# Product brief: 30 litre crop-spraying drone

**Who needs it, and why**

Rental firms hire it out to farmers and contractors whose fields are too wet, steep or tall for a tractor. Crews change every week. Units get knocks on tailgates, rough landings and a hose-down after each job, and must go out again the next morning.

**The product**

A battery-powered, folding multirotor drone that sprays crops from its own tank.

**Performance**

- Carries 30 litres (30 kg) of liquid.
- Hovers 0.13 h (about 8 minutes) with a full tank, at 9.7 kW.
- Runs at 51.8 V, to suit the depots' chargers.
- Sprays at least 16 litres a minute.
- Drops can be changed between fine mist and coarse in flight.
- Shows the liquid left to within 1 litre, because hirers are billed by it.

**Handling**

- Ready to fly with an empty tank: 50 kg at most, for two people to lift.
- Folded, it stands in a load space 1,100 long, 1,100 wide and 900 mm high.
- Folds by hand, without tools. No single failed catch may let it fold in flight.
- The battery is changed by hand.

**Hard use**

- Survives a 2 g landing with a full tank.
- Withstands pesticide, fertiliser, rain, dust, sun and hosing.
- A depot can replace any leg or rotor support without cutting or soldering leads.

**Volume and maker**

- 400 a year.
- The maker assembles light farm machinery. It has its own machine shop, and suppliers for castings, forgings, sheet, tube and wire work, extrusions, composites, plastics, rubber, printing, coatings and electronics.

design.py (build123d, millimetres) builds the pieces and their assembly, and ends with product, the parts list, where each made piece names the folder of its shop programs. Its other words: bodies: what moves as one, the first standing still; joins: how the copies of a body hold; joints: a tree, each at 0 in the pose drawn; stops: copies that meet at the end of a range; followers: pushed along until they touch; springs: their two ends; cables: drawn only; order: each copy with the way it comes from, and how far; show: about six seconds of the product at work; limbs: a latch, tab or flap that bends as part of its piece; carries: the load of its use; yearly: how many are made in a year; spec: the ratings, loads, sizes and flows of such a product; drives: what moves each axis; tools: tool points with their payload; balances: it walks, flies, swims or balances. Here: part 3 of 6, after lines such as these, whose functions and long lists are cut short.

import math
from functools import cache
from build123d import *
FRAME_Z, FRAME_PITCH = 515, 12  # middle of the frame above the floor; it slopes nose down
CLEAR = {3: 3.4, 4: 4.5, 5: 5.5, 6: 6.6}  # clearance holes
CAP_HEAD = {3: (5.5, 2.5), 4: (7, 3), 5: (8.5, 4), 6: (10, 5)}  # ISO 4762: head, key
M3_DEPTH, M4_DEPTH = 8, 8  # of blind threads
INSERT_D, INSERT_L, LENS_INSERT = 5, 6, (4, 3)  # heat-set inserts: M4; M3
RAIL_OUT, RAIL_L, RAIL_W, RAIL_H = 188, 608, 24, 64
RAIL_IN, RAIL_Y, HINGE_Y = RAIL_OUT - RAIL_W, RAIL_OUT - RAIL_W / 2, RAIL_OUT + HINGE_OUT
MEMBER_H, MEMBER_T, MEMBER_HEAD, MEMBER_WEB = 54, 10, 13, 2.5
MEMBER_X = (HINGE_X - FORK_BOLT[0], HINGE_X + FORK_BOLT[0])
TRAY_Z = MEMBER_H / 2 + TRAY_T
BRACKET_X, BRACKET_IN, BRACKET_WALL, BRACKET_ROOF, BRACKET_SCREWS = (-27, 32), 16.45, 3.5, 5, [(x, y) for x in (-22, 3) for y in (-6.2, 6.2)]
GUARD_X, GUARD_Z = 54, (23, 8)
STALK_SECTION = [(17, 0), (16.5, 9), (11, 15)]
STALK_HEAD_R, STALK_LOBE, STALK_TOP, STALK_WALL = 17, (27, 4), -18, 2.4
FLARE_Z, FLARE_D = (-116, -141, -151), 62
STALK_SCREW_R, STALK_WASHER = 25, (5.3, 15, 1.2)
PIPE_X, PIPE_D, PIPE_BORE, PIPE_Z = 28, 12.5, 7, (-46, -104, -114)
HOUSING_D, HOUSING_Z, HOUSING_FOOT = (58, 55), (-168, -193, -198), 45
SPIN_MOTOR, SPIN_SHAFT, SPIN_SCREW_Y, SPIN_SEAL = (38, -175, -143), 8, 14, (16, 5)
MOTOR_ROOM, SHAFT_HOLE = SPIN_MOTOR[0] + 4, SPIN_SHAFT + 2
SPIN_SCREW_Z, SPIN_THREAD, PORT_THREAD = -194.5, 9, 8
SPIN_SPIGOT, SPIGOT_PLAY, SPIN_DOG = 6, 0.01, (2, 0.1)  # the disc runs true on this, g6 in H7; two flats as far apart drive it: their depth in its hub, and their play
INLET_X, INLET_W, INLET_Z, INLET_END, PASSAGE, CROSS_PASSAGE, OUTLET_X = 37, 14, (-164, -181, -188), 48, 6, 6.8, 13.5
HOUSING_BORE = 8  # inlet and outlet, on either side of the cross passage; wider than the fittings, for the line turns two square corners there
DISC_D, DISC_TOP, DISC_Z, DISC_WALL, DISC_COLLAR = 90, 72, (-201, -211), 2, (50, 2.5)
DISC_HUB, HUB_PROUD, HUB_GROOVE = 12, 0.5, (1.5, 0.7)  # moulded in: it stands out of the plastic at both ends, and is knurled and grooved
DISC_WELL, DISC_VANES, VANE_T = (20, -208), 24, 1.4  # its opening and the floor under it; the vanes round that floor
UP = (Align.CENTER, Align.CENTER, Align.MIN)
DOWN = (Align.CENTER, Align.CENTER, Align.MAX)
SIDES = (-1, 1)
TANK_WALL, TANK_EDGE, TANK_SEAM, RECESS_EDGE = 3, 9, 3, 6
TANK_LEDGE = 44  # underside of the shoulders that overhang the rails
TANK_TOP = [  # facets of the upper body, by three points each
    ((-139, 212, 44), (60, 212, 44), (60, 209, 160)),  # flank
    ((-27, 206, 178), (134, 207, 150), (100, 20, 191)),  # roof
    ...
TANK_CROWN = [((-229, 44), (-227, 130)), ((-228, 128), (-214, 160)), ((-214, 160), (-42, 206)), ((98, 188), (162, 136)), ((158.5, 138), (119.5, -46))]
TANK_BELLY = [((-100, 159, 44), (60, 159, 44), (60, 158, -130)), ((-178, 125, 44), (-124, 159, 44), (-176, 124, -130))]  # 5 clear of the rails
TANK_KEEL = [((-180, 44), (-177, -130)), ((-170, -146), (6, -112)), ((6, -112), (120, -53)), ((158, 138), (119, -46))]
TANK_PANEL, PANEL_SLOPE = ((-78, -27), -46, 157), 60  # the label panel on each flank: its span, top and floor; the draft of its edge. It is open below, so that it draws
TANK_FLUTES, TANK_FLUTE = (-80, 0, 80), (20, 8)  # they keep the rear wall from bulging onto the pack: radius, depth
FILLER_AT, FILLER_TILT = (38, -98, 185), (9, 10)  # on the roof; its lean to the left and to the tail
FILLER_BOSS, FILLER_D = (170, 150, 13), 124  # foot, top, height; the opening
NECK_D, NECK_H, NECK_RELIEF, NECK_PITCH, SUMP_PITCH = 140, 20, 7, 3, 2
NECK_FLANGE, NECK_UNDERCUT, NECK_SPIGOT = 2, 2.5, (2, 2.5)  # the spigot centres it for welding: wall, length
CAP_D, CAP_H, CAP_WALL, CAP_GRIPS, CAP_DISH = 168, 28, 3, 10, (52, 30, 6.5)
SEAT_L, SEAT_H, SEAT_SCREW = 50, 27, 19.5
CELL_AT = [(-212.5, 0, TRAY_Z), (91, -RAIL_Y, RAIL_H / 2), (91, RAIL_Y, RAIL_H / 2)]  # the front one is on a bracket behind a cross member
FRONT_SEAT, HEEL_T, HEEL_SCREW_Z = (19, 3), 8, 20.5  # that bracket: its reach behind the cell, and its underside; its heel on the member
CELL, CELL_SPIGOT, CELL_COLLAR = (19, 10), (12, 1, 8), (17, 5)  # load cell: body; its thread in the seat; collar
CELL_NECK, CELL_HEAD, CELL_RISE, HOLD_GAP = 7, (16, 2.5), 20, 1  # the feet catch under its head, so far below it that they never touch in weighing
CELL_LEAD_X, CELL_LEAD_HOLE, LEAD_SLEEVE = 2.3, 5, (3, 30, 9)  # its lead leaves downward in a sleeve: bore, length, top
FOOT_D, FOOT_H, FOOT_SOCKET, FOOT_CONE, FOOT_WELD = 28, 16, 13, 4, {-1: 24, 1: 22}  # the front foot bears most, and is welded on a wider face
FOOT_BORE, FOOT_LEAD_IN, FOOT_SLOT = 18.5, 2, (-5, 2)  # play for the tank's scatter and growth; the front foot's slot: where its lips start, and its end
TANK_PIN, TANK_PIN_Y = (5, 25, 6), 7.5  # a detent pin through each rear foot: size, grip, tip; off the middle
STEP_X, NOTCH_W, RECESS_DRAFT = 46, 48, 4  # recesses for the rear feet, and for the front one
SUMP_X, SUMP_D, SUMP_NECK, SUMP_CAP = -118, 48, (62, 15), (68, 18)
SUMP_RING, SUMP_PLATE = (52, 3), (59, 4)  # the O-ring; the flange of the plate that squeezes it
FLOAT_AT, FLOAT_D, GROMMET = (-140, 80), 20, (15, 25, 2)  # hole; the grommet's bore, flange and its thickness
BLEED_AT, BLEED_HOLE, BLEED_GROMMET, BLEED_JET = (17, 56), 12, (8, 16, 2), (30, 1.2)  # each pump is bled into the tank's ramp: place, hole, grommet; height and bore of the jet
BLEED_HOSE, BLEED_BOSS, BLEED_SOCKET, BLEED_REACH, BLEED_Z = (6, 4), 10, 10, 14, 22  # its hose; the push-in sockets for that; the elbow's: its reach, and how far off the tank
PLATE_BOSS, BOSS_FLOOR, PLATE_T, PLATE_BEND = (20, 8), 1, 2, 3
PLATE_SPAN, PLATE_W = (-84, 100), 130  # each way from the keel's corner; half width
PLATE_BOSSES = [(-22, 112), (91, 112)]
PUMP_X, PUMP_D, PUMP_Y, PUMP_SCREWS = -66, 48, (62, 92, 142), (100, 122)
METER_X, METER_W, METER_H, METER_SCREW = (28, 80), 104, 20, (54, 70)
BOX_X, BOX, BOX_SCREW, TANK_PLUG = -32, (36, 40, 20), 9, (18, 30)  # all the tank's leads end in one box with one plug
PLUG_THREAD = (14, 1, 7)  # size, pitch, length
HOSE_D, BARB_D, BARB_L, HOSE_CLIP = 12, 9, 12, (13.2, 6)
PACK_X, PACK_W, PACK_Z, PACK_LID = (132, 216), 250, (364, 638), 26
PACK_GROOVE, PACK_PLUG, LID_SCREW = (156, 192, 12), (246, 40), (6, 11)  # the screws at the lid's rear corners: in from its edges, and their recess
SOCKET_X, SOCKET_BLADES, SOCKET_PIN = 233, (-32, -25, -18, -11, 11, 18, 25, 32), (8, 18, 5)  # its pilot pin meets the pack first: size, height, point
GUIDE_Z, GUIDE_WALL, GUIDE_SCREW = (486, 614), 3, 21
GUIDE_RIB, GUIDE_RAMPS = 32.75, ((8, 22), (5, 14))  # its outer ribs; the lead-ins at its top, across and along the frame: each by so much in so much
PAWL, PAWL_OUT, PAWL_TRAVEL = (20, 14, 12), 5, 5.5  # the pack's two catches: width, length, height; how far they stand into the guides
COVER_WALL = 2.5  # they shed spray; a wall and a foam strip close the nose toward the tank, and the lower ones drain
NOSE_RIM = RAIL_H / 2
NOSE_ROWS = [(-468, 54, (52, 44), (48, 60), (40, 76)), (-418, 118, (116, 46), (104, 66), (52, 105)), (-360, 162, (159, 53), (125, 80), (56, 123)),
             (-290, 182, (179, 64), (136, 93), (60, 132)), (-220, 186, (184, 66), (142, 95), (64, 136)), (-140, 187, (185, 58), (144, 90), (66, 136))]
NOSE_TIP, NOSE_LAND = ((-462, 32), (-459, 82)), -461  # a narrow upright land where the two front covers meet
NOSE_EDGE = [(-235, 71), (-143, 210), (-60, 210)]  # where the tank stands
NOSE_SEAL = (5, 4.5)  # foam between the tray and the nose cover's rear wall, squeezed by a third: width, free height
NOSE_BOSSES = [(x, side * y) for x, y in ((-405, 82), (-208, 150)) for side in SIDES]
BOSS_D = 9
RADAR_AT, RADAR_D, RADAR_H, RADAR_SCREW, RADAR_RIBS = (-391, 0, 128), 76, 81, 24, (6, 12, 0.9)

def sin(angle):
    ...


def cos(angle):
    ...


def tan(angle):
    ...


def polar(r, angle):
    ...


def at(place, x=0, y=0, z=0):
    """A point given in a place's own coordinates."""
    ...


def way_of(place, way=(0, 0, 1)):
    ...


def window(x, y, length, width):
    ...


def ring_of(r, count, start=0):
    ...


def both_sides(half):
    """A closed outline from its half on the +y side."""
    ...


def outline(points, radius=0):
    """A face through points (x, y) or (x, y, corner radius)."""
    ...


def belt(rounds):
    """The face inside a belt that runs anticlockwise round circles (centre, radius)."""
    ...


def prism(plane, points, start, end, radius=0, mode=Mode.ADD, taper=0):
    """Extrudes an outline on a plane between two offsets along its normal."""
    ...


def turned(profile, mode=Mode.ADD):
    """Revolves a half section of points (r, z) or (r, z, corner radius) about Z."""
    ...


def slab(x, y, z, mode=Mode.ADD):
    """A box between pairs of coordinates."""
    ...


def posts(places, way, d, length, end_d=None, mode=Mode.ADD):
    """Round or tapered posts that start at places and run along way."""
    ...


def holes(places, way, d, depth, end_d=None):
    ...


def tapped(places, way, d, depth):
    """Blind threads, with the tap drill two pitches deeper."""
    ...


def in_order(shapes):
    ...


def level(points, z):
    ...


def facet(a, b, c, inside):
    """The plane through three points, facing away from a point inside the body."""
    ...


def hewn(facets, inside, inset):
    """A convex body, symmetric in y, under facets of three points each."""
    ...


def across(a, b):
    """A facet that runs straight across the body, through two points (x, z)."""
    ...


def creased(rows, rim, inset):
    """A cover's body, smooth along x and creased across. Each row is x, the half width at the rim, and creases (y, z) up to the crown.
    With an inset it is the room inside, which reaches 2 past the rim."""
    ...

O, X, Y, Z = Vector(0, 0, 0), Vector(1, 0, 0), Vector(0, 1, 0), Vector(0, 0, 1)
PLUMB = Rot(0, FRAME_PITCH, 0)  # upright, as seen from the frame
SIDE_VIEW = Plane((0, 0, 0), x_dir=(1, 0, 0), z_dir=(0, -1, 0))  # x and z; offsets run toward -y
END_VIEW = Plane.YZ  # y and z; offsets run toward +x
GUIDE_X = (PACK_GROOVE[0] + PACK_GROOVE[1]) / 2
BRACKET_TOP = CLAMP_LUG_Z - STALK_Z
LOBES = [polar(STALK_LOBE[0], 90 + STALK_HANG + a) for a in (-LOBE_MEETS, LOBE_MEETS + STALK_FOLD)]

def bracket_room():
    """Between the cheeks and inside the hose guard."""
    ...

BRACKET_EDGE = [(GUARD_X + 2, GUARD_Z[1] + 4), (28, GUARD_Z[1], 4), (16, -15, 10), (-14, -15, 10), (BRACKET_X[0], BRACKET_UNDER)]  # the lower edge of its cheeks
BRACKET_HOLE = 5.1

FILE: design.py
def bracket_blank():
    """The bracket as it is moulded."""
    (back, front), out = BRACKET_X, BRACKET_IN + BRACKET_WALL
    with BuildPart() as bracket:
        prism(Plane.XY, both_sides([(back - 1, out - 0.6), (GUARD_X, out - 0.6, 15)]), BRACKET_TOP, -2 * STALK_HEAD_R, taper=-0.6)
        prism(SIDE_VIEW, [(back + 1, BRACKET_TOP), (front, BRACKET_TOP), (front + 1, GUARD_Z[0]), (GUARD_X + 2, GUARD_Z[0]), *BRACKET_EDGE], -2 * out, 2 * out, mode=Mode.INTERSECT)
        add(bracket_room(), mode=Mode.SUBTRACT)
        holes(level(BRACKET_SCREWS, BRACKET_TOP), -Z, CLEAR[4], BRACKET_ROOF)
    return bracket.part


def make_stalk_bracket():
    with BuildPart() as bracket:
        add(bracket_blank())
        holes([(0, -2 * BRACKET_IN, 0)], Y, BRACKET_HOLE, 4 * BRACKET_IN)
    return bracket.part


STALK_SCREWS = ring_of(STALK_SCREW_R, 4, 45)
STALK_FLANGE = FLARE_Z[2] + 4  # under the heads of its screws
STALK_HALF = STALK_SECTION[-1][1]
FITTING_D, FITTING_PITCH, FITTING_L = 10, 1, 21.5
LEAD_PORT = (STALK_TOP - 14, 7)  # the motor's lead goes in here


def stalk_section(inset):
    half = [(x - inset, y - inset * y / STALK_HALF) for x, y in STALK_SECTION]
    return both_sides([*half, *[(-x, y) for x, y in reversed(half)]])


def stalk_flare(inset):
    top, knee, low = FLARE_Z
    with BuildPart() as flare:
        turned([(0, top + 3 - inset), (STALK_HALF - 3 - inset / 2, top + 3 - inset), (FLARE_D / 2 - inset - 0.3 * bool(inset), knee + 6 - inset / 2, 14 - inset), (FLARE_D / 2 - inset, low - inset), (0, low - inset)])
    return flare.part


@cache
def stalk_room():
    """The core that draws out through the foot."""
    with BuildPart() as room:
        add(stalk_flare(STALK_WALL))
        holes(level(ring_of(STALK_SCREW_R + 2.5, 4, 45), FLARE_Z[2] - 3), Z, 14, 40, 15.5)
        prism(Plane.XY, stalk_section(STALK_WALL - 0.4), FLARE_Z[1], STALK_TOP - 3, taper=0.55)
    return room.part


def stalk_head(inset):
    """The outline round the pivot: a belt round its hub, its two lobes and the top of the shank."""
    rounds = [((STALK_SECTION[-1][0], STALK_TOP), STALK_LOBE[1]), ((0, 0), STALK_HEAD_R), (LOBES[0], STALK_LOBE[1]), (LOBES[1], STALK_LOBE[1]), ((-STALK_SECTION[-1][0], STALK_TOP), STALK_LOBE[1])]
    return belt([(centre, r - inset) for centre, r in rounds])


def stalk_blank():
    """The stalk as it is moulded."""
    top, low, tail = PIPE_Z
    with BuildPart() as stalk:
        prism(Plane.XY, stalk_section(0), -6, FLARE_Z[1])
        add(stalk_flare(0))
        for side in SIDES:
            extrude(SIDE_VIEW * stalk_head(0), amount=STALK_HALF, dir=side * Y, taper=0.6)
        posts([(PIPE_X, 0, top)], -Z, PIPE_D, top - low)
        posts([(PIPE_X, 0, top)], -Z, PIPE_D + 3, FITTING_L + 3)
        posts([(PIPE_X, 0, low)], -Z, BARB_D + 0.5, low - tail)
        slab((STALK_SECTION[0][0] - 1, PIPE_X), (-1.3, 1.3), (top - 1, low + 1))
        for side in SIDES:
            with BuildPart(mode=Mode.SUBTRACT):
                extrude(SIDE_VIEW.offset(side * (STALK_HALF + 1)) * stalk_head(STALK_WALL), amount=STALK_HALF - 0.5, dir=side * Y, taper=0.6)
                holes([(0, -side * (STALK_HALF + 1), 0)], side * Y, STALK_WASHER[1] - 1, STALK_HALF, STALK_WASHER[1])
        for x, y in STALK_SCREWS:
            side = -1 if y > 0 else 1
            prism(SIDE_VIEW, [(x - 3.3, STALK_FLANGE), (x + 3.3, STALK_FLANGE), (x + 3.3, FLARE_Z[0]), (x - 3.3, FLARE_Z[0])], side * (abs(y) - 3.3), side * FLARE_D, mode=Mode.SUBTRACT, taper=-0.6)
        add(stalk_room(), mode=Mode.SUBTRACT)
        holes([(PIPE_X, 0, top)], -Z, PIPE_BORE, top - tail, PIPE_BORE - 1.2)
        holes([(0, -STALK_HALF, 0)], Y, 5.2, 2 * STALK_HALF)
        holes([(0, 0, LEAD_PORT[0])], -Y, LEAD_PORT[1], STALK_HALF)
        holes(level(STALK_SCREWS, STALK_FLANGE), -Z, CLEAR[3], 4)
    return stalk.part


def make_stalk():
    with BuildPart() as stalk:
        add(stalk_blank())
        holes([(PIPE_X, 0, PIPE_Z[0])], -Z, FITTING_D, FITTING_L)
        holes([(PIPE_X, 0, PIPE_Z[0])], -Z, FITTING_D - FITTING_PITCH, FITTING_L + 2 * FITTING_PITCH)
    return stalk.part


def housing_section(d):
    """The body with the lug of its inlet."""
    with BuildSketch() as section:
        Circle(d / 2)
        add(outline(window(INLET_END / 2, 0, INLET_END, INLET_W), 2))
        fillet([v for v in section.vertices() if abs(Vector(v).length - d / 2) < 0.01 and v.X > 0], 6.5)
    return section.sketch


def make_atomiser_housing():
    (upper, lower), (band, taper, foot), top = HOUSING_D, HOUSING_Z, FLARE_Z[2]
    with BuildPart() as housing:
        posts([(0, 0, top)], -Z, upper, top - INLET_Z[0])
        for d, start, end in ((upper, INLET_Z[0], band), (lower, band, INLET_Z[2])):
            extrude(Pos(0, 0, start) * housing_section(d), amount=start - end, dir=-Z)
        turned([(0, INLET_Z[2]), (lower / 2, INLET_Z[2]), (lower / 2, taper), (HOUSING_FOOT / 2, foot), (0, foot)])
        holes([(0, 0, top)], -Z, MOTOR_ROOM, top - SPIN_MOTOR[1])
        holes([(0, 0, foot)], Z, SHAFT_HOLE, top - foot)
        holes([(0, 0, foot)], Z, *SPIN_SEAL)
        holes([(0, side * SPIN_SCREW_Y, foot) for side in SIDES], Z, CLEAR[3], top - foot)
        holes([(0, side * SPIN_SCREW_Y, foot) for side in SIDES], Z, 6, SPIN_SCREW_Z - foot)
        tapped(level(STALK_SCREWS, top), -Z, 3, M3_DEPTH)
        holes([(INLET_X, 0, INLET_Z[0])], -Z, HOUSING_BORE, INLET_Z[0] - INLET_Z[1])
        holes([(INLET_X, 0, INLET_Z[0])], -Z, FITTING_D, PORT_THREAD)
        holes([(INLET_X, 0, INLET_Z[0])], -Z, FITTING_D - FITTING_PITCH, PORT_THREAD + 2 * FITTING_PITCH)
        holes([(INLET_END, 0, INLET_Z[1])], -X, CROSS_PASSAGE, INLET_END - OUTLET_X + HOUSING_BORE / 2 + 0.5)
        holes([(INLET_END, 0, INLET_Z[1])], -X, 8, PORT_THREAD)
        holes([(OUTLET_X, 0, foot)], Z, HOUSING_BORE, INLET_Z[1] - foot)
    return housing.part


def make_atomiser_motor():
    (d, face, top), bore = SPIN_MOTOR, SPIN_SHAFT / 2 + 0.05
    with BuildPart() as motor:
        turned([(bore, face), (d / 2, face), (d / 2, top - 3), (d / 2 - 3, top), (0, top), (0, top - 3), (bore, top - 3)])
        holes([(0, side * SPIN_SCREW_Y, face) for side in SIDES], Z, 3, 7)
    return motor.part


DISC_SEAT, DISC_FACE = DISC_WELL[1] + 4, DISC_WELL[1] - DISC_WALL - HUB_PROUD  # the shaft's shoulder; under the hub, where the washer bears
SPIGOT_END, HUB_GROOVE_Z = DISC_FACE + 0.5, (DISC_SEAT + DISC_FACE) / 2
DISC_WASHER = (5.3, 10, 1)


def make_atomiser_shaft():
    """The motor's rotor."""
    r, spigot, end = SPIN_SHAFT / 2, (SPIN_SPIGOT - SPIGOT_PLAY) / 2, SPIGOT_END - SPIN_THREAD
    with BuildPart() as shaft:
        turned([(0, SPIN_MOTOR[2] - 3.1), (r, SPIN_MOTOR[2] - 3.1), (r, DISC_SEAT), (spigot, DISC_SEAT), (spigot, SPIGOT_END + 0.5), (2.5, SPIGOT_END), (2.5, end + 0.5), (2, end), (0, end)])
        for side in SIDES:
            slab((side * SPIN_SPIGOT / 2, side * r), (-r, r), (DISC_SEAT, DISC_SEAT + SPIN_DOG[0] + 1), Mode.SUBTRACT)
    return shaft.part


def disc_hub(bore):
    r, top, (wide, deep), z = DISC_HUB / 2, DISC_SEAT + SPIN_DOG[0], HUB_GROOVE, HUB_GROOVE_Z
    turned([(bore / 2, top), (r, top), (r, z + wide / 2), (r - deep, z + wide / 2), (r - deep, z - wide / 2), (r, z - wide / 2), (r, DISC_FACE), (bore / 2, DISC_FACE)])


def make_disc_hub():
    """The nut clamps it on the shaft's shoulder, metal on metal; its slot takes the shaft's flats."""
    deep, play = SPIN_DOG
    with BuildPart() as hub:
        disc_hub(SPIN_SPIGOT)
        prism(Plane.XY, window(0, 0, SPIN_SPIGOT + play, 2 * DISC_HUB), DISC_SEAT, DISC_SEAT + deep, mode=Mode.SUBTRACT)
    return hub.part


def make_shaft_seal():
    r, (d, wide) = SPIN_SHAFT / 2, SPIN_SEAL
    with BuildPart() as seal:
        turned([(r + 1, 0), (d / 2, 0), (d / 2, wide), (d / 2 - 1, wide), (d / 2 - 1, 1.4), (r + 1.6, 1.4), (r + 1.6, wide - 0.5), (r + 0.8, wide - 0.5), (r, wide - 1.5), (r + 0.8, 1.4)])
    return seal.part

def make_spray_disc():
    """Liquid falls on the floor, is flung between the vanes against the skirt, and leaves its rim as droplets."""
    (top, rim), (well, floor), t, r = DISC_Z, DISC_WELL, DISC_WALL, DISC_D / 2
    boss, collar, high = DISC_HUB / 2 + t, DISC_COLLAR[0] / 2, top + DISC_COLLAR[1]
    with BuildPart() as vane:
        prism(Plane.XY, window(r / 2, 0, r, VANE_T), top - t / 2, rim - 1, taper=0.6)
        prism(SIDE_VIEW, [(well / 2, floor - t / 2), (well - 1, floor - t / 2), (well - 1, floor), (well, top - t), (well + 1, top - t / 2), (DISC_TOP / 2 - 0.5, top - t / 2),
                          (r - 4.5, rim + 4), (well, rim), (well / 2, rim)], -t, t, mode=Mode.INTERSECT)
    with BuildPart() as disc:
        turned([(0, DISC_SEAT - HUB_PROUD), (boss, DISC_SEAT - HUB_PROUD), (boss + 0.2, floor), (well - 1, floor), (well - 1, floor - t), (0, floor - t)])
        for k in range(DISC_VANES):
            add(Rot(0, 0, 360 * k / DISC_VANES) * vane.part)
        turned([(well, top - t), (well, top), (collar - t, top), (collar - t + 0.2, high), (collar - 0.2, high), (collar, top), (DISC_TOP / 2, top), (r, rim + 0.8), (r, rim), (r - 1.8, rim), (DISC_TOP / 2 - 0.9, top - t)])
        with BuildPart(mode=Mode.SUBTRACT):
            disc_hub(0)
    return disc.part


def hose_tail(z, length=BARB_L):
    """The points of a barbed tail that rises from z."""
    return [(BARB_D / 2 - 0.5, z), (BARB_D / 2 - 0.5, z + length - 6), (BARB_D / 2, z + length - 6), (BARB_D / 2 - 0.7, z + length), (PASSAGE / 2, z + length)]


VALVE_H = 17


def make_drip_valve():
    """It shuts when the pump stops, so that the tank can't run out through the atomiser."""
    with BuildPart() as valve:
        with BuildSketch():
            RegularPolygon(7.5, 6, major_radius=False, rotation=30)
        extrude(amount=VALVE_H)
        posts([O], -Z, FITTING_D, FITTING_L - 1.5)
        turned([(PASSAGE / 2, VALVE_H), *hose_tail(VALVE_H)])
        holes([(0, 0, VALVE_H)], -Z, PASSAGE, VALVE_H + FITTING_L)
    return valve.part


def make_hose_tail():
    with BuildPart() as tail:
        with BuildSketch():
            RegularPolygon(6, 6, major_radius=False, rotation=30)
            Circle(PASSAGE / 2, mode=Mode.SUBTRACT)
        extrude(amount=3)
        turned([(PASSAGE / 2, -6), (FITTING_D / 2, -6), (FITTING_D / 2, 3), *hose_tail(3, 8)])
    return tail.part


# ================================================================ tank
FILLER = Pos(FILLER_AT) * Rot(*FILLER_TILT, 0)
NECK = FILLER * Pos(0, 0, FILLER_BOSS[2])
SEATS = [Pos(place) * PLUMB for place in CELL_AT]
CELL_Z = SEAT_H - CELL[1] + 2  # the floor of the seat's pocket
FOOT_Z = CELL_Z + CELL[1] + CELL_RISE - FOOT_SOCKET + FOOT_H  # the tank's underside over each seat


def keel_place(line, x, y=0):
    """On the tank's bottom, above x: z points out of it, x to the tail."""
    (x0, z0), (x1, z1) = TANK_KEEL[line]
    way = Vector(x1 - x0, 0, z1 - z0).normalized()
    return Plane((x, y, z0 + (x - x0) * way.Z / way.X), x_dir=way, z_dir=Y.cross(way)).location


SUMP, FLOAT = keel_place(1, SUMP_X), keel_place(1, *FLOAT_AT)
KEEL, RAMP = keel_place(1, TANK_KEEL[2][0][0]), keel_place(2, TANK_KEEL[2][0][0])  # at their common corner
BLEED_PLACES = [RAMP * Pos(BLEED_AT[0], -side * BLEED_AT[1], 0) for side in SIDES]
TANK_HOLES = [(NECK, FILLER_D + 2 * NECK_SPIGOT[0]), (SUMP, SUMP_D + 2 * NECK_SPIGOT[0]), (FLOAT, FLOAT_D), *[(place, BLEED_HOLE) for place in BLEED_PLACES]]


def rounded_off(facets, lines, inside, inset):
    with BuildPart() as body:
        add(hewn([*facets, *[across(*line) for line in lines]], inside, TANK_EDGE))
        offset(amount=TANK_EDGE - inset)
    return Solid(Shell(in_order(body.faces())))


def tank_recess(seat, front, back, wide, inset):
    """The room over a load cell."""
    with BuildPart() as recess:
        prism(Plane(seat), window((front + back) / 2, 0, back - front + 2 * inset, wide + 2 * inset), FOOT_Z + inset, FOOT_Z - 120, taper=-RECESS_DRAFT)
        fillet(recess.edges(), 6 + inset)
    return recess.part


@cache
def tank_body(inset):
    """The tank's outside, or the room inside it: 31.6 litres with the neck, so that 30 leave 5 % of air."""
    upper = rounded_off(TANK_TOP, [*TANK_CROWN, ((0, TANK_LEDGE), (1, TANK_LEDGE))], (0, 0, 100), inset)
    lower = rounded_off(TANK_BELLY, [*TANK_KEEL, ((0, 120), (1, 120))], (0, 0, 0), inset)
    foot, top, high = FILLER_BOSS
    with BuildPart(mode=Mode.PRIVATE) as boss:
        turned([(0, -high), (foot - top / 2 - 1.2 * inset, -high), (top / 2 - 0.5 * inset, high - inset, 6 - inset), (0, high - inset)])
    with BuildPart() as tank:
        add(upper)
        for recess in (tank_recess(SEATS[0], -80, 44, NOTCH_W, inset), tank_recess(Pos(0, -CELL_AT[1][1], 0) * SEATS[1], STEP_X - CELL_AT[1][0], 200, 600, inset)):
            add(recess, mode=Mode.SUBTRACT)
            fillet(in_order(tank.edges(Select.NEW)), RECESS_EDGE - inset)
        add(lower)
        fillet(in_order(tank.edges(Select.NEW)), TANK_SEAM + inset)
        add(FILLER * boss.part)
        (start, end), brow, floor = TANK_PANEL
        (r, deep), (wall, _), lean = TANK_FLUTE, TANK_CROWN[-1], way_of(PLUMB) * 200
        grow = inset * tan(45 - PANEL_SLOPE / 2)
        panel = [(start - grow, brow + grow, 8 + grow), (end + grow, brow + grow, 8 + grow), (end + grow - lean.X, brow - lean.Z), (start - grow - lean.X, brow - lean.Z)]
        for side in SIDES:
            prism(SIDE_VIEW, panel, side * (floor - inset), side * (floor - inset + 3), mode=Mode.SUBTRACT, taper=-PANEL_SLOPE)
        holes([at(Pos(wall[0], y, wall[1]) * PLUMB, r - deep, 0, 100) for y in TANK_FLUTES], -lean, 2 * (r + inset), 400)
    return tank.part


def make_tank():
    with BuildPart() as tank:
        add(tank_body(0))
        add(tank_body(TANK_WALL), mode=Mode.SUBTRACT)
        for place, d in TANK_HOLES:
            holes([at(place, z=1)], -way_of(place), d, TANK_WALL + 1.5)
    return tank.part


def threaded_neck(d, high, bore):
    """A ring that is spin-welded on the tank; its thread is cut."""
    spigot, low = bore / 2 + NECK_SPIGOT[0] - 0.15, -NECK_SPIGOT[1]
    with BuildPart() as neck:
        turned([(bore / 2, low), (spigot, low), (spigot, 0), (d / 2 + 2, 0), (d / 2 + 2, NECK_FLANGE), (d / 2 - NECK_UNDERCUT, NECK_FLANGE), (d / 2 - NECK_UNDERCUT, NECK_RELIEF),
                (d / 2, NECK_RELIEF), (d / 2, high - 1.5), (d / 2 - 1.5, high), (bore / 2, high)])
    return neck.part


def make_filler_neck():
    return threaded_neck(NECK_D, NECK_H, FILLER_D)


def make_sump_neck():
    return threaded_neck(*SUMP_NECK, SUMP_D)


GASKET_T, THREAD_STOCK = 2, (0.7, 0.8)  # the caps are moulded this many pitches under their threads, at the mouth and at the roof
CAP_SEAT, CAP_LOW = NECK_H + 0.8 * GASKET_T, NECK_FLANGE + 1  # the rib that squeezes the gasket by a fifth; the rim
CAP_TOP = CAP_LOW + CAP_H
VENT_Z0, VENT_BORE = CAP_TOP - CAP_DISH[2], 12
VENT_AIR, VENT_WINDOW, VENT_STEM = 7, (4, 2.5), 8  # the breather's bore, the four windows under its hood, and its length in the cap
POPPET_STEM, POPPET_LIFT = 3, 1.5


def cap_rim(inset):
    """Ten grips round the edge."""
    step = 360 / CAP_GRIPS
    return [polar(CAP_D / 2 - inset - sunk, k * step + a * step) for k in range(CAP_GRIPS) for a, sunk in ((-0.2, 0), (0.2, 0), (0.31, 4), (0.69, 4))]


def filler_cap_blank():
    """The cap as it is moulded."""
    (dish, floor, _), t, r = CAP_DISH, CAP_WALL, NECK_D / 2
    with BuildPart() as cap:
        prism(Plane.XY, cap_rim(0), CAP_LOW, CAP_TOP, taper=1.5)
        turned([(0, CAP_LOW), (CAP_D, CAP_LOW), (CAP_D, CAP_LOW + 1), (CAP_D / 2, CAP_TOP - 5), (CAP_D / 2 - 8, CAP_TOP), (dish, CAP_TOP, 10), (floor, VENT_Z0, 10), (0, VENT_Z0)], Mode.INTERSECT)
        turned([(0, 0), *[(r - stock * NECK_PITCH, z) for stock, z in zip(THREAD_STOCK, (0, CAP_TOP - t))], (r - 4.8, CAP_TOP - t), (r - 5, CAP_SEAT), (r - 7.3, CAP_SEAT), (r - 7.5, CAP_TOP - t),
                (dish + 0.5, CAP_TOP - t, 7), (floor + 0.5, VENT_Z0 - t, 13), (0, VENT_Z0 - t)], Mode.SUBTRACT)
        with BuildPart(mode=Mode.SUBTRACT):
            prism(Plane.XY, cap_rim(t), CAP_LOW, CAP_TOP - t, taper=1.5)
            turned([(r + t, CAP_LOW), (CAP_D / 2, CAP_LOW), (CAP_D / 2, CAP_TOP - 5 - 1.2 * t), (CAP_D / 2 - 9, CAP_TOP - t), (r + t + 0.4, CAP_TOP - t)], Mode.INTERSECT)
        holes([O], Z, VENT_BORE, CAP_TOP)
    return cap.part


def make_filler_cap():
    with BuildPart() as cap:
        add(filler_cap_blank())
        holes([O], Z, NECK_D, CAP_SEAT)
    return cap.part


def make_cap_gasket():
    with BuildPart() as gasket:
        with BuildSketch():
            Circle(NECK_D / 2 + 0.25)
            Circle(FILLER_D / 2, mode=Mode.SUBTRACT)
        extrude(amount=GASKET_T)
    return gasket.part


def make_cap_vent():
    """Its poppet keeps the liquid in, and its hood turns rain away."""
    (wide, high), stem = VENT_WINDOW, VENT_BORE / 2 + 0.2
    with BuildPart() as vent:
        turned([(0, -VENT_STEM), (VENT_BORE / 2 - 1, -VENT_STEM), (stem, -4), (stem, 0), (26, 0), (25, 5), (21, 5), (20, 4), (13, 4), (12, 7), (8, 7), (7, 5.5), (0, 5.5)])
        holes([(0, 0, high)], -Z, VENT_AIR, 2 * VENT_BORE)
        holes([(0, 0, high)], Z, POPPET_STEM + 0.2, POPPET_LIFT + 0.6)
        with Locations(*[Rot(0, 0, a) for a in (0, 90)]):
            Box(CAP_D, wide, high, align=UP, mode=Mode.SUBTRACT)
    return vent.part


def make_vent_poppet():
    """A light spring and the liquid itself shut it; the pumps draw it open at 0.005 bar. The relief valve inside it holds 0.02 bar, or 200 of liquid."""
    r, stem, top = VENT_BORE / 2 - 1, POPPET_STEM / 2, VENT_WINDOW[1] + POPPET_LIFT + 0.5
    with BuildPart() as poppet:
        turned([(0, top), (stem, top), (stem, -VENT_STEM), (r, -VENT_STEM), (r, -VENT_STEM - 1), (r - 2, -VENT_STEM - 3), (0, -VENT_STEM - 3)])
    return poppet.part


# The sump is a union: its cap turns, while the plate stays still. To clean the strainer, press the two collets and pull the elbows out with their hoses; then cap, plate and strainer come off.
SUMP_FACE = SUMP_NECK[1] + 0.8 * SUMP_RING[1]  # the plate lands on the strainer's rim when the O-ring is squeezed by a fifth
SUMP_SEAT = SUMP_FACE + SUMP_PLATE[1]
SUMP_FLOOR = SUMP_SEAT + CAP_WALL
COUPLING, COLLET, COLLET_TEETH = (10, 14, 14), (17, 2.5), (0.4, 1.5)  # push-in cartridge: bore, outside, length; its release collet; how deep and long that grips the stem's groove
COUPLING_OVER = 0.1  # the cartridge in its bored seat; its barbs bite deeper
ELBOW_AT, COUPLING_SEAT = [(0, -side * 11) for side in SIDES], SUMP_SEAT + 1.6
SUMP_SPIGOT, SUMP_PORT = (42, COUPLING_SEAT - COUPLING[2] - 2), 8  # the plate reaches into the strainer
ELBOW_Z, ELBOW_W = 8.5, 13


def sump_cap_blank():
    """The cap as it is moulded."""
    r, low, hole = SUMP_CAP[0] / 2, SUMP_FLOOR - SUMP_CAP[1], SUMP_D / 2 + 0.3
    with BuildPart() as cap:
        turned([(hole, SUMP_FLOOR), (r - 0.3, SUMP_FLOOR, 2), (r, low), *[(SUMP_NECK[0] / 2 - stock * SUMP_PITCH, z) for stock, z in zip(THREAD_STOCK, (low, SUMP_SEAT))], (hole, SUMP_SEAT)])
        posts(level(ring_of(r - 0.3, 8, 22.5), low), Z, 3.2, SUMP_CAP[1] - 3, 2.6)
    return cap.part


def make_sump_cap():
    with BuildPart() as cap:
        add(sump_cap_blank())
        holes([O], Z, SUMP_NECK[0], SUMP_SEAT)
    return cap.part


def make_sump_plate():
    r, boss, spigot, low = SUMP_PLATE[0] / 2, SUMP_D / 2, SUMP_SPIGOT[0] / 2, SUMP_SPIGOT[1]
    with BuildPart() as plate:
        turned([(0, low), (spigot - 1, low), (spigot, low + 1), (spigot, SUMP_FACE), (r, SUMP_FACE), (r, SUMP_SEAT), (boss, SUMP_SEAT), (boss, COUPLING_SEAT), (0, COUPLING_SEAT)])
        holes(level(ELBOW_AT, COUPLING_SEAT), -Z, *COUPLING[1:])
        holes(level(ELBOW_AT, low), Z, SUMP_PORT, COUPLING_SEAT - low)
    return plate.part


def make_suction_coupling():
    """Its collet grips the elbow's stem until it is pressed; its O-rings are inside it."""
    (bore, d, long), (collet, high), (deep, teeth) = COUPLING, COLLET, COLLET_TEETH
    r = (d + COUPLING_OVER) / 2
    with BuildPart() as coupling:
        turned([(bore / 2, -long), (d / 2 - 0.5, -long), (r, 1 - long), (r, 0), (d / 2 - 1, 0), (d / 2 - 1, high - 1), (collet / 2, high - 1), (collet / 2, high), (bore / 2, high),
                (bore / 2 - deep, high - teeth), (bore / 2, high - teeth)])
        with Locations(*[Pos(0, 0, high) * Rot(0, 0, a) for a in (45, 135)]):
            Box(2 * collet, 1, 2 * high, align=DOWN, mode=Mode.SUBTRACT)  # between its fingers
    return coupling.part


def make_sump_ring():
    with BuildPart() as ring:
        Torus(sum(SUMP_RING) / 2, SUMP_RING[1] / 2)
    return ring.part


def make_strainer():
    """A mesh basket; its rim centres the sump's O-ring."""
    r, rim = SUMP_D / 2 - 1, SUMP_RING[0] / 2
    with BuildPart() as strainer:
        turned([(r - 1, SUMP_FACE), (rim, SUMP_FACE), (rim, SUMP_NECK[1]), (r, SUMP_NECK[1]), (r - 2, -36), (0, -36), (0, -34.5), (r - 3, -34.5)])
        for low, top in ((-31, -19), (-16, -4)):
            for a in (0, 60, 120):
                with Locations(Pos(0, 0, low) * Rot(0, 0, a)):
                    Box(2 * SUMP_D, 16, top - low, align=UP, mode=Mode.SUBTRACT)
    return strainer.part


def make_hose_elbow():
    """Its stem plugs into the coupling."""
    half, stem, (deep, teeth) = ELBOW_W / 2, COLLET[1] + COUPLING[2], COLLET_TEETH
    with BuildPart() as elbow:
        slab((-half, half), (-half, half), (ELBOW_Z - half, ELBOW_Z + half))
        posts([(0, 0, -stem)], Z, COUPLING[0], stem + ELBOW_Z)
        turned([(COUPLING[0] / 2, 0), (COUPLING[0] / 2 - deep, -teeth), (COUPLING[0] / 2, -teeth)], Mode.SUBTRACT)
        posts([(half, 0, ELBOW_Z)], X, BARB_D, BARB_L + 2)
        holes([(0, 0, -stem)], Z, PASSAGE + 1, stem + ELBOW_Z + 4)
        holes([(0, 0, ELBOW_Z)], X, PASSAGE, ELBOW_W + BARB_L)
    return elbow.part


def make_tank_grommet(hole, bore, flange, thick):
    """Top-hat pattern."""
    r = hole / 2
    with BuildPart() as grommet:
        turned([(bore / 2, thick), (flange / 2, thick, 0.8), (flange / 2, 0), (r, 0), (r, -TANK_WALL), (r + 0.7, -TANK_WALL), (r - 0.8, -TANK_WALL - 3), (bore / 2, -TANK_WALL - 3)])
    return grommet.part


def make_bleed_elbow():
    """Its stem squeezes its grommet, and ends in a jet 70 above the pump's volute. The air of an empty pump rises through it until the volute is flooded;
    at work 0.9 L/min come back this way and stir the tank."""
    (riser, jet), stem, seat, r = BLEED_JET, BLEED_GROMMET[0] / 2 + 0.3, BLEED_GROMMET[2], BLEED_BOSS / 2
    with BuildPart() as elbow:
        turned([(0, BLEED_Z + r + 1), (r + 0.5, BLEED_Z + r + 1, 1), (r + 0.5, seat), (stem, seat), (stem, -7), (stem - 1, -10), (stem - 1, -riser), (0, -riser)])
        posts([(0, 0, BLEED_Z)], -X, BLEED_BOSS, BLEED_REACH)
        holes([(-BLEED_REACH, 0, BLEED_Z)], X, BLEED_HOSE[0], BLEED_SOCKET)
        holes([(0, 0, BLEED_Z)], -X, BLEED_HOSE[1], BLEED_REACH)
        holes([(0, 0, 1 - riser)], Z, BLEED_HOSE[1], riser + BLEED_Z + 1)
        holes([(0, 0, -riser)], Z, jet, 1)
    return elbow.part


def make_level_float():
    """Its stem squeezes the grommet into the tank's hole."""
    stem, top = GROMMET[0] / 2 + 0.4, GROMMET[2]
    with BuildPart() as sensor:
        turned([(0, 8), (12, 8), (13, top), (stem, top), (stem, -6), (3, -9), (3, -12), (7, -12, 2), (7, -32, 2), (3, -32), (3, -44), (0, -44)])
    return sensor.part


FOOT_CATCH = FOOT_SOCKET - FOOT_H - CELL_HEAD[1] - HOLD_GAP  # the top of the front foot's lips, and of the rear feet's pins
TANK_PIN_Z, FOOT_THROAT = FOOT_CATCH - TANK_PIN[0] / 2, CELL_NECK + FOOT_BORE - CELL_HEAD[0]


def foot_blank(end):
    """A foot as it is turned; its origin lies on the tank."""
    r, bore, c = FOOT_D / 2, FOOT_BORE / 2, FOOT_LEAD_IN
    socket = [(bore + c, -FOOT_H), (bore, c - FOOT_H), (bore, FOOT_SOCKET - FOOT_H), (0, FOOT_SOCKET - FOOT_H)] if end > 0 else [(0, -FOOT_H)]
    with BuildPart() as foot:
        turned([(0, 0), (FOOT_WELD[end] / 2, 0), (r, -FOOT_CONE), (r, -FOOT_H), *socket])
    return foot.part


def foot_slot(wide):
    with BuildSketch() as slot:
        with Locations(((FOOT_SLOT[1] - FOOT_D) / 2, 0)):
            SlotCenterToCenter(FOOT_SLOT[1] + FOOT_D, wide)
    return slot.sketch


def make_front_foot():
    """It is hooked over its load cell's head from behind, before the tank's rear is lowered."""
    with BuildPart() as foot:
        add(foot_blank(-1))
        extrude(Pos(0, 0, FOOT_CATCH) * foot_slot(FOOT_BORE), amount=CELL_HEAD[1] + HOLD_GAP, mode=Mode.SUBTRACT)
        extrude(Pos(0, 0, FOOT_CATCH) * foot_slot(FOOT_THROAT), amount=-FOOT_H, mode=Mode.SUBTRACT)
        slab((-FOOT_D, FOOT_SLOT[0]), (-FOOT_D, FOOT_D), (-FOOT_H, FOOT_SOCKET - FOOT_H), Mode.SUBTRACT)
    return foot.part


def make_rear_foot():
    with BuildPart() as foot:
        add(foot_blank(1))
        holes([(-FOOT_D, TANK_PIN_Y, TANK_PIN_Z)], X, TANK_PIN[0] + 0.15, 2 * FOOT_D)
    return foot.part


def make_tank_pin():
    """A detent pin; a sprung ball near its tip keeps it in."""
    (d, grip, tip), r = TANK_PIN, TANK_PIN[0] / 2
    with BuildPart() as pin:
        turned([(0, 10), (5, 10, 1), (5, 7), (r, 5), (r, 2), (4, 2), (4, 0), (r, 0), (r, 0.15 * d - grip - tip), (r - 0.15 * d, -grip - tip), (0, -grip - tip)])
        with Locations((0, r - 0.5, -grip - 1.5)):
            Sphere(1.2)
    return pin.part


def make_plate_boss():
    d, high = PLATE_BOSS
    with BuildPart() as boss:
        turned([(0, 0), (d / 2, 0), (d / 2, 2), (d / 2 - 3, high), (INSERT_D / 2, high), (INSERT_D / 2, BOSS_FLOOR), (0, BOSS_FLOOR)])
    return boss.part


SEAT_SEAT, SEAT_BORE = 4, 6  # under and round the heads of its screws


HEEL_X = MEMBER_T / 2 - MEMBER_X[0] - CELL_AT[0][0]  # the cross member's rear face, from the front cell
HEEL_SCREWS = [(HEEL_X + HEEL_T, 0, side * HEEL_SCREW_Z - TRAY_Z) for side in SIDES]


def seat_top(x):
    return x, SEAT_H / cos(FRAME_PITCH) - x * tan(FRAME_PITCH)


def seat_pocket():
    (d, pitch, long), floor, up = CELL_SPIGOT, [at(PLUMB, z=CELL_Z)], way_of(PLUMB)
    holes(floor, up, CELL[0] + 0.4, SEAT_H)
    holes(floor, -up, d, long + 1.5 * pitch)
    holes(floor, -up, d - pitch, long + 3.5 * pitch)
    holes([(CELL_LEAD_X, 0, 0)], Z, CELL_LEAD_HOLE, CELL_Z)


def make_cell_seat():
    """A wedge: its sole lies on the sloping rail at z = 0, its top is level."""
    with BuildPart() as seat:
        prism(SIDE_VIEW, [(-SEAT_L / 2, 0), (SEAT_L / 2, 0), seat_top(SEAT_L / 2), seat_top(-SEAT_L / 2)], -RAIL_W / 2, RAIL_W / 2)
        seat_pocket()
        holes([(side * SEAT_SCREW, 0, 0) for side in SIDES], Z, CLEAR[3], 2 * SEAT_H)
        holes([(side * SEAT_SCREW, 0, SEAT_SEAT) for side in SIDES], Z, SEAT_BORE, 2 * SEAT_H)
    return seat.part


def make_front_seat():
    """A bracket whose heel spans the whole height of the cross member."""
    (reach, under), low, back = FRONT_SEAT, -MEMBER_H / 2 - TRAY_Z, HEEL_X + HEEL_T
    with BuildPart() as seat:
        prism(SIDE_VIEW, [(HEEL_X, low), (back, low), (back, under, 4.5), (reach, under), seat_top(reach), seat_top(HEEL_X)], -RAIL_W / 2, RAIL_W / 2)
        seat_pocket()
        holes(HEEL_SCREWS, -X, CLEAR[5], HEEL_T)
    return seat.part


def make_load_cell():
    """It bears push and pull; its lead leaves through its thread."""
    (d, high), (spigot, _, long), (collar, rise), (head, thick), top = CELL, CELL_SPIGOT, CELL_COLLAR, CELL_HEAD, CELL[1] + CELL_RISE
    with BuildPart() as cell:
        turned([(0, -long), (spigot / 2, -long), (spigot / 2, 0), (d / 2, 0), (d / 2, high), (collar / 2, high), (collar / 2, high + rise), (CELL_NECK / 2, high + rise),
                (CELL_NECK / 2, top - thick), (head / 2, top - thick), (head / 2, top - 0.8), (head / 2 - 0.8, top), (0, top)])
        for side in SIDES:
            slab((side * (collar / 2 - 1), side * d), (-d, d), (high, high + rise), Mode.SUBTRACT)  # spanner flats
    return cell.part


PLATE_OFF = PLATE_BOSS[1] + PLATE_T  # the plate's underside, from the tank
PLATE_BOSS_PLACES = [(KEEL if x < 0 else RAMP) * Pos(x, side * y, 0) for x, y in PLATE_BOSSES for side in SIDES]
PUMP_PLACES = [KEEL * Pos(PUMP_X, 0, PLATE_OFF + PUMP_D / 2) * Rot(0, 0, a) for a in (0, 180)]
METER = RAMP * Pos(sum(METER_X) / 2, 0, PLATE_OFF)
JUNCTION = KEEL * Pos(BOX_X, 0, PLATE_OFF)
KEEL_SCREWS = [*[(PUMP_X, y) for y in PUMP_SCREWS], (BOX_X, BOX_SCREW)]


def make_pump_plate():
    side_of = lambda p: (p.X, p.Z)
    half = way_of(KEEL).get_angle(way_of(RAMP)) / 2
    line = lambda off, r: [side_of(at(KEEL, PLATE_SPAN[0], 0, off)), (*side_of(at(KEEL, off * tan(half), 0, off)), r), side_of(at(RAMP, PLATE_SPAN[1], 0, off))]
    with BuildPart() as plate:
        prism(SIDE_VIEW, [*line(PLATE_BOSS[1], PLATE_BEND), *line(PLATE_OFF, PLATE_BEND + PLATE_T)[::-1]], -PLATE_W, PLATE_W)
        prism(Plane(KEEL), window(PLATE_SPAN[0], 0, 60, 2 * PLATE_W - 90), 0, 2 * PLATE_OFF, 12, Mode.SUBTRACT)
        prism(Plane(RAMP), window(PLATE_SPAN[1], 0, 70, 2 * PLATE_W - 70), 0, 2 * PLATE_OFF, 12, Mode.SUBTRACT)
        for place in [*PLATE_BOSS_PLACES, *[KEEL * Pos(x, side * y, 0) for x, y in KEEL_SCREWS for side in SIDES], *[RAMP * Pos(METER_SCREW[0], side * METER_SCREW[1], 0) for side in SIDES]]:
            holes([at(place)], way_of(place), CLEAR[4], 2 * PLATE_OFF)
        holes([at(place) for place in BLEED_PLACES], way_of(RAMP), BLEED_BOSS + 4, 2 * PLATE_OFF)
    return plate.part


PUMP_OUTLET = (PUMP_Y[0] + 14, 20, 25)  # along the axis, off it, and where its tail starts
PUMP_BLEED = (PUMP_Y[0] + 12, -16, 30)  # likewise the bleed port, at the volute's highest point


@cache
def make_pump_body(side):
    """Motor outboard, volute inboard; y runs along its axis and z away from the plate."""
    (inner, joint, outer), r = PUMP_Y, PUMP_D / 2
    with BuildPart() as pump:
        posts([(0, joint, 0)], Y, PUMP_D - 4, outer - joint - 4)
        posts([(0, outer - 8, 0)], Y, PUMP_D, 6)
        posts([(0, outer - 2, 0)], Y, PUMP_D - 30, 2, PUMP_D - 32)
        with Locations(*[Pos(0, outer - 1.5, 0) * Rot(0, a, 0) for a in (0, 60, 120)]):
            Box(PUMP_D - 4, 2, 2)  # ribs of the end cap
        posts([(0, inner, 4)], Y, PUMP_D + 7, joint - inner)
        with Locations(*[Pos(0, (joint + outer - 8) / 2, 0) * Rot(0, a, 0) for a in range(0, 180, 20)]):
            Box(PUMP_D - 0.5, outer - joint - 8, 2)  # cooling ribs
        slab((-9, 9), (PUMP_SCREWS[0] - 7, PUMP_SCREWS[1] + 7), (-r, 0))
        posts([(0, inner, 0)], -Y, BARB_D, BARB_L)
        posts([(0, *PUMP_OUTLET[:2])], side * X, BARB_D + 4, PUMP_OUTLET[2])
        posts([(0, *PUMP_OUTLET[:2])], side * X, BARB_D, PUMP_OUTLET[2] + BARB_L - 2)
        posts([(0, *PUMP_BLEED[:2])], side * X, BLEED_BOSS, PUMP_BLEED[2])
        holes([(0, *PUMP_BLEED[:2])], side * X, BLEED_HOSE[1], PUMP_BLEED[2])
        holes([(side * PUMP_BLEED[2], *PUMP_BLEED[:2])], -side * X, BLEED_HOSE[0], BLEED_SOCKET)
        holes([(0, inner + 4, 2)], Y, PUMP_D - 2, joint - inner - 10)
        holes([(0, inner - BARB_L, 0)], Y, PASSAGE + 1, BARB_L + 6)
        holes([(0, *PUMP_OUTLET[:2])], side * X, PASSAGE + 1, PUMP_OUTLET[2] + BARB_L)
        holes([(0, inner + 6, 0)], Y, 6.06, outer - inner - 16)
        holes([(0, y, -r) for y in PUMP_SCREWS], Z, 4, 8)
    return pump.part


def make_pump_impeller():
    inner, joint, outer = PUMP_Y
    with BuildPart() as impeller:
        posts([(0, joint - 9, 0)], Y, PUMP_D - 10, 2.9)
        posts([(0, inner + 12, 0)], Y, 6, outer - inner - 22.1)
        with Locations(*[Pos(0, joint - 15, 0) * Rot(0, a, 0) for a in (0, 60, 120)]):
            Box(PUMP_D - 11, 12, 2)
    return impeller.part


METER_INLET_Y, METER_OUTLET = 76, (14, 20)  # the outlets are screw couplings, which free the tank from the arms' hoses


def make_flowmeter():
    long = METER_X[1] - METER_X[0]
    with BuildPart() as meter:
        prism(Plane.XY, window(0, 0, long, 2 * METER_W), 0, METER_H, 6)
        for side in SIDES:
            posts([(-long / 2, side * METER_INLET_Y, METER_H / 2)], -X, BARB_D, BARB_L)
            posts([(METER_OUTLET[0], side * METER_W, METER_H / 2)], side * Y, METER_H, METER_OUTLET[1])
            holes([(0, side * METER_SCREW[1], 0)], Z, 4, 8)
    return meter.part


def make_junction_box():
    """Potted, with a socket in its left side."""
    long, wide, high = BOX
    with BuildPart() as box:
        prism(Plane.XY, window(0, 0, long, wide), 0, high, 3)
        holes([(0, wide / 2, high / 2)], -Y, PLUG_THREAD[0], PLUG_THREAD[2] + 1)
        holes([(0, side * BOX_SCREW, 0) for side in SIDES], Z, 4, 8)
    return box.part


def make_tank_plug():
    """Its ring screws into the socket."""
    r, long, (d, _, deep) = TANK_PLUG[0] / 2, TANK_PLUG[1], PLUG_THREAD
    with BuildPart() as plug:
        turned([(0, -deep), (d / 2, -deep), (d / 2, 0), (r, 0), (r, long / 2), (r - 1, long / 2), (r - 1, long, 2), (0, long)])
    return plug.part


# ================================================================ battery
GUIDE_MID = FRAME_Z + GUIDE_X * tan(FRAME_PITCH)
GUIDE_DEEP = RAIL_IN - PACK_W / 2 + PACK_GROOVE[2] - 0.4
PAWL_Y, PAWL_Z = PACK_W / 2 - PACK_GROOVE[2], GUIDE_MID + GUIDE_RIB - 1.5  # on the groove's floor, just under a rib of the guide


def make_battery():
    """Two sprung pawls catch under the ribs of the guides; its handle draws them back by a linkage inside it."""
    (front, back), (low, top), half = PACK_X, PACK_Z, PACK_W / 2
    a, b, deep = PACK_GROOVE
    lid = top + PACK_LID
    with BuildPart() as pack:
        prism(Plane.XY, window((front + back) / 2, 0, back - front, PACK_W), low, top, 6)
        prism(Plane.XY, window((front + back) / 2, 0, back - front + 1, PACK_W + 1), low, low + 10, 6)
        prism(Plane.XY, window((front + back) / 2 + 1, 0, back - front + 4, PACK_W + 6), top, top + 6, 7)
        prism(SIDE_VIEW, [(front, top + 6), (back + 2, top + 6), (back + 2, lid - 2), (back - 14, lid + 9, 6), (front + 42, lid + 9, 10), (front, lid - 2)], -half - 1, half + 1)
        prism(SIDE_VIEW, [(front + 16, lid - 2), (back - 6, lid - 2), (back - 20, lid + 17, 10), (front + 42, lid + 17, 14)], -60, 60)  # handle
        prism(END_VIEW, window(0, lid + 2, 90, 16), front, back + 3, 6, Mode.SUBTRACT)
        prism(Plane.XY, window((back + PACK_PLUG[0]) / 2 - 4, 0, PACK_PLUG[0] - back + 8, 2 * PACK_PLUG[1]), top, lid - 4, 4)
        for y in SOCKET_BLADES:
            slab((SOCKET_X - 7.1, SOCKET_X + 7.1), (y - 1.1, y + 1.1), (top, top + 13), Mode.SUBTRACT)
            prism(Plane.XY, window(SOCKET_X, y, 16.6, 4.6), top, top + 2, mode=Mode.SUBTRACT, taper=30)
        holes([(SOCKET_X, 0, top)], Z, SOCKET_PIN[0] + 0.2, SOCKET_PIN[1] + 1)
        holes([(SOCKET_X, 0, top)], Z, SOCKET_PIN[0] + 3, 1.5, SOCKET_PIN[0])
        for side in SIDES:
            screw = (back + 2 - LID_SCREW[0], side * (half + 3 - LID_SCREW[0]))
            prism(Plane.XY, window(screw[0] + 2, screw[1] + 2 * side, LID_SCREW[1] + 4, LID_SCREW[1] + 4), top + 6, lid + 9, 4, Mode.SUBTRACT)
            posts([(*screw, top + 6)], Z, CAP_HEAD[3][0], 3)
            slab((a, b), (side * (half - deep), side * (half + 1)), (low, GUIDE_Z[1]), Mode.SUBTRACT)
            prism(SIDE_VIEW, window(GUIDE_X, PAWL_Z - PAWL[2] / 2, PAWL[0] + 0.2, PAWL[2] + 0.2), side * PAWL_Y, side * (PAWL_Y + PAWL_OUT - PAWL[1] - PAWL_TRAVEL), mode=Mode.SUBTRACT)
        slab((a + 2, b - 2), (-half, half), (low, low + 6), Mode.SUBTRACT)
    return pack.part


def make_battery_pawl():
    """Its origin is on the groove's floor, level with its flat top; its underside is a ramp."""
    wide, long, high = PAWL
    with BuildPart() as pawl:
        prism(END_VIEW, [(PAWL_OUT - long, 0), (PAWL_OUT, 0), (PAWL_OUT, -2), (-0.5, -high), (PAWL_OUT - long, -high)], -wide / 2, wide / 2)
    return pawl.part


GUIDE_SPAN = [z - GUIDE_MID for z in GUIDE_Z]


def guide_face(inset, low=GUIDE_SPAN[0], top=GUIDE_SPAN[1]):
    """The guide's outline between two heights, or that of a pocket inside it; its top is pointed."""
    half, end, (side, run) = (PACK_GROOVE[1] - PACK_GROOVE[0] - 0.8) / 2 - inset, GUIDE_SPAN[1], GUIDE_RAMPS[1]
    point = [(half, end - run - inset / 6), (half - side + inset / 3.5, end - inset)] if top == end else [(half, top)]
    return [(way * x, y) for way in SIDES for x, y in [(half, max(low, GUIDE_SPAN[0] + inset)), *point][::way]]


def guide_ramp():
    """All that lies beyond the slope of its rim."""
    (side, run), top = GUIDE_RAMPS[0], GUIDE_SPAN[1]
    with BuildPart() as ramp:
        prism(END_VIEW, [(top - run, GUIDE_DEEP), (top + 2 * run, GUIDE_DEEP - 3 * side), (top + 2 * run, GUIDE_DEEP)], -PACK_W, PACK_W)
    return ramp.part

def make_battery_guide():
    """Its back lies on the rail at z = 0 and y points up; its rim runs in the pack's groove and carries the pack."""
    (low, top), t, rib = GUIDE_SPAN, GUIDE_WALL, 0.85
    with BuildPart() as guide:
        prism(Plane.XY, guide_face(0), GUIDE_DEEP, 0, 3, taper=1)
        for a, b in ((low, -GUIDE_RIB - rib), (rib - GUIDE_RIB, -rib), (rib, GUIDE_RIB - rib), (GUIDE_RIB + rib, top)):
            prism(Plane.XY, guide_face(t, a, b), GUIDE_DEEP, t, 2, Mode.SUBTRACT, taper=0.7)
        add(guide_ramp(), mode=Mode.SUBTRACT)
        holes([(0, side * GUIDE_SCREW, 0) for side in SIDES], Z, CLEAR[3], t)
    return guide.part


# ================================================================ covers
def cut_to(lines, inside, inset):
    """Trims the body in hand by facets that run across it."""
    for line in lines:
        split(bisect_by=facet(*across(*line), inside).offset(-inset), keep=Keep.BOTTOM)


def land(x, rim, way):
    return (x, rim), (x - math.copysign(sin(1), x), rim + way * cos(1))


def nose_edge(inset):
    """The line of the nose cover's rear wall, from the middle outward."""
    (x, y), (far, wide), _ = NOSE_EDGE
    slant = math.degrees(math.atan2(far - x, wide - y))
    return (x - inset, y + inset * tan(slant / 2)), (far - inset / cos(slant), wide)


def tank_side(inset):
    """All that lies behind that wall."""
    with BuildPart() as rest:
        prism(Plane.XY, both_sides([*nose_edge(inset), NOSE_EDGE[-1]]), NOSE_RIM - 5, 160, taper=-1.2)
    return rest.part


def make_nose_seal():
    wide, high = NOSE_SEAL
    with BuildPart() as seal:
        prism(Plane.XY, both_sides([*nose_edge((COVER_WALL + wide) / 2), NOSE_EDGE[-1]]), 0, high)
        prism(Plane.XY, both_sides([*nose_edge((COVER_WALL - wide) / 2), NOSE_EDGE[-1]]), 0, high, mode=Mode.SUBTRACT)
        slab((-RAIL_L, 0), (3.5 - RAIL_IN, RAIL_IN - 3.5), (0, high), Mode.INTERSECT)
    return seal.part


@cache
def nose_body(inset):
    with BuildPart() as nose:
        add(creased(NOSE_ROWS, NOSE_RIM, inset))
        cut_to([NOSE_TIP, land(NOSE_LAND, NOSE_RIM, 1)], (0, 0, 0), inset)
        posts([Vector(RADAR_AT) - Z * inset], -Z, RADAR_D - 2 * inset, 50, RADAR_D - 2 * inset + 3)
        add(tank_side(inset), mode=Mode.SUBTRACT)
    return nose.part


RADAR_SCREWS = [(RADAR_AT[0] + x, y) for x, y in ring_of(RADAR_SCREW, 3)]


def roof_over(room, x, y):
    return max(p.Z for p, _ in room.find_intersection_points(Axis((x, y, 0), Z)))


def cover_boss(body, x, y):
    """It hangs from the cover's roof down to the tray, and is bored for an insert."""
    foot, high, deep = [(x, y, TRAY_Z)], 90, roof_over(body(COVER_WALL), x, y) - TRAY_Z - 1
    with BuildPart(mode=Mode.PRIVATE) as under:
        add(body(COVER_WALL / 2))
        slab((-500, 500), (-200, 200), (0, NOSE_RIM + 1))
    with BuildPart() as boss:
        posts(foot, Z, BOSS_D, high, BOSS_D + high * tan(1))
        add(under.part, mode=Mode.INTERSECT)
        holes(foot, Z, INSERT_D, INSERT_L + 1)
        holes(foot, Z, INSERT_D - 0.2, deep, INSERT_D - 0.2 - deep * tan(1.2))
    return boss.part


def nose_holes():
    with BuildPart() as pins:
        posts(level(RADAR_SCREWS, RADAR_AT[2] - 5), Z, CLEAR[4], 6)
        posts([Vector(RADAR_AT) - Z * 5], Z, 14, 6)
    return pins.part


def make_nose_cover():
    with BuildPart() as cover:
        add(nose_body(0))
        add(nose_body(COVER_WALL), mode=Mode.SUBTRACT)
        for place in NOSE_BOSSES:
            add(cover_boss(nose_body, *place))
        add(nose_holes(), mode=Mode.SUBTRACT)
    return cover.part
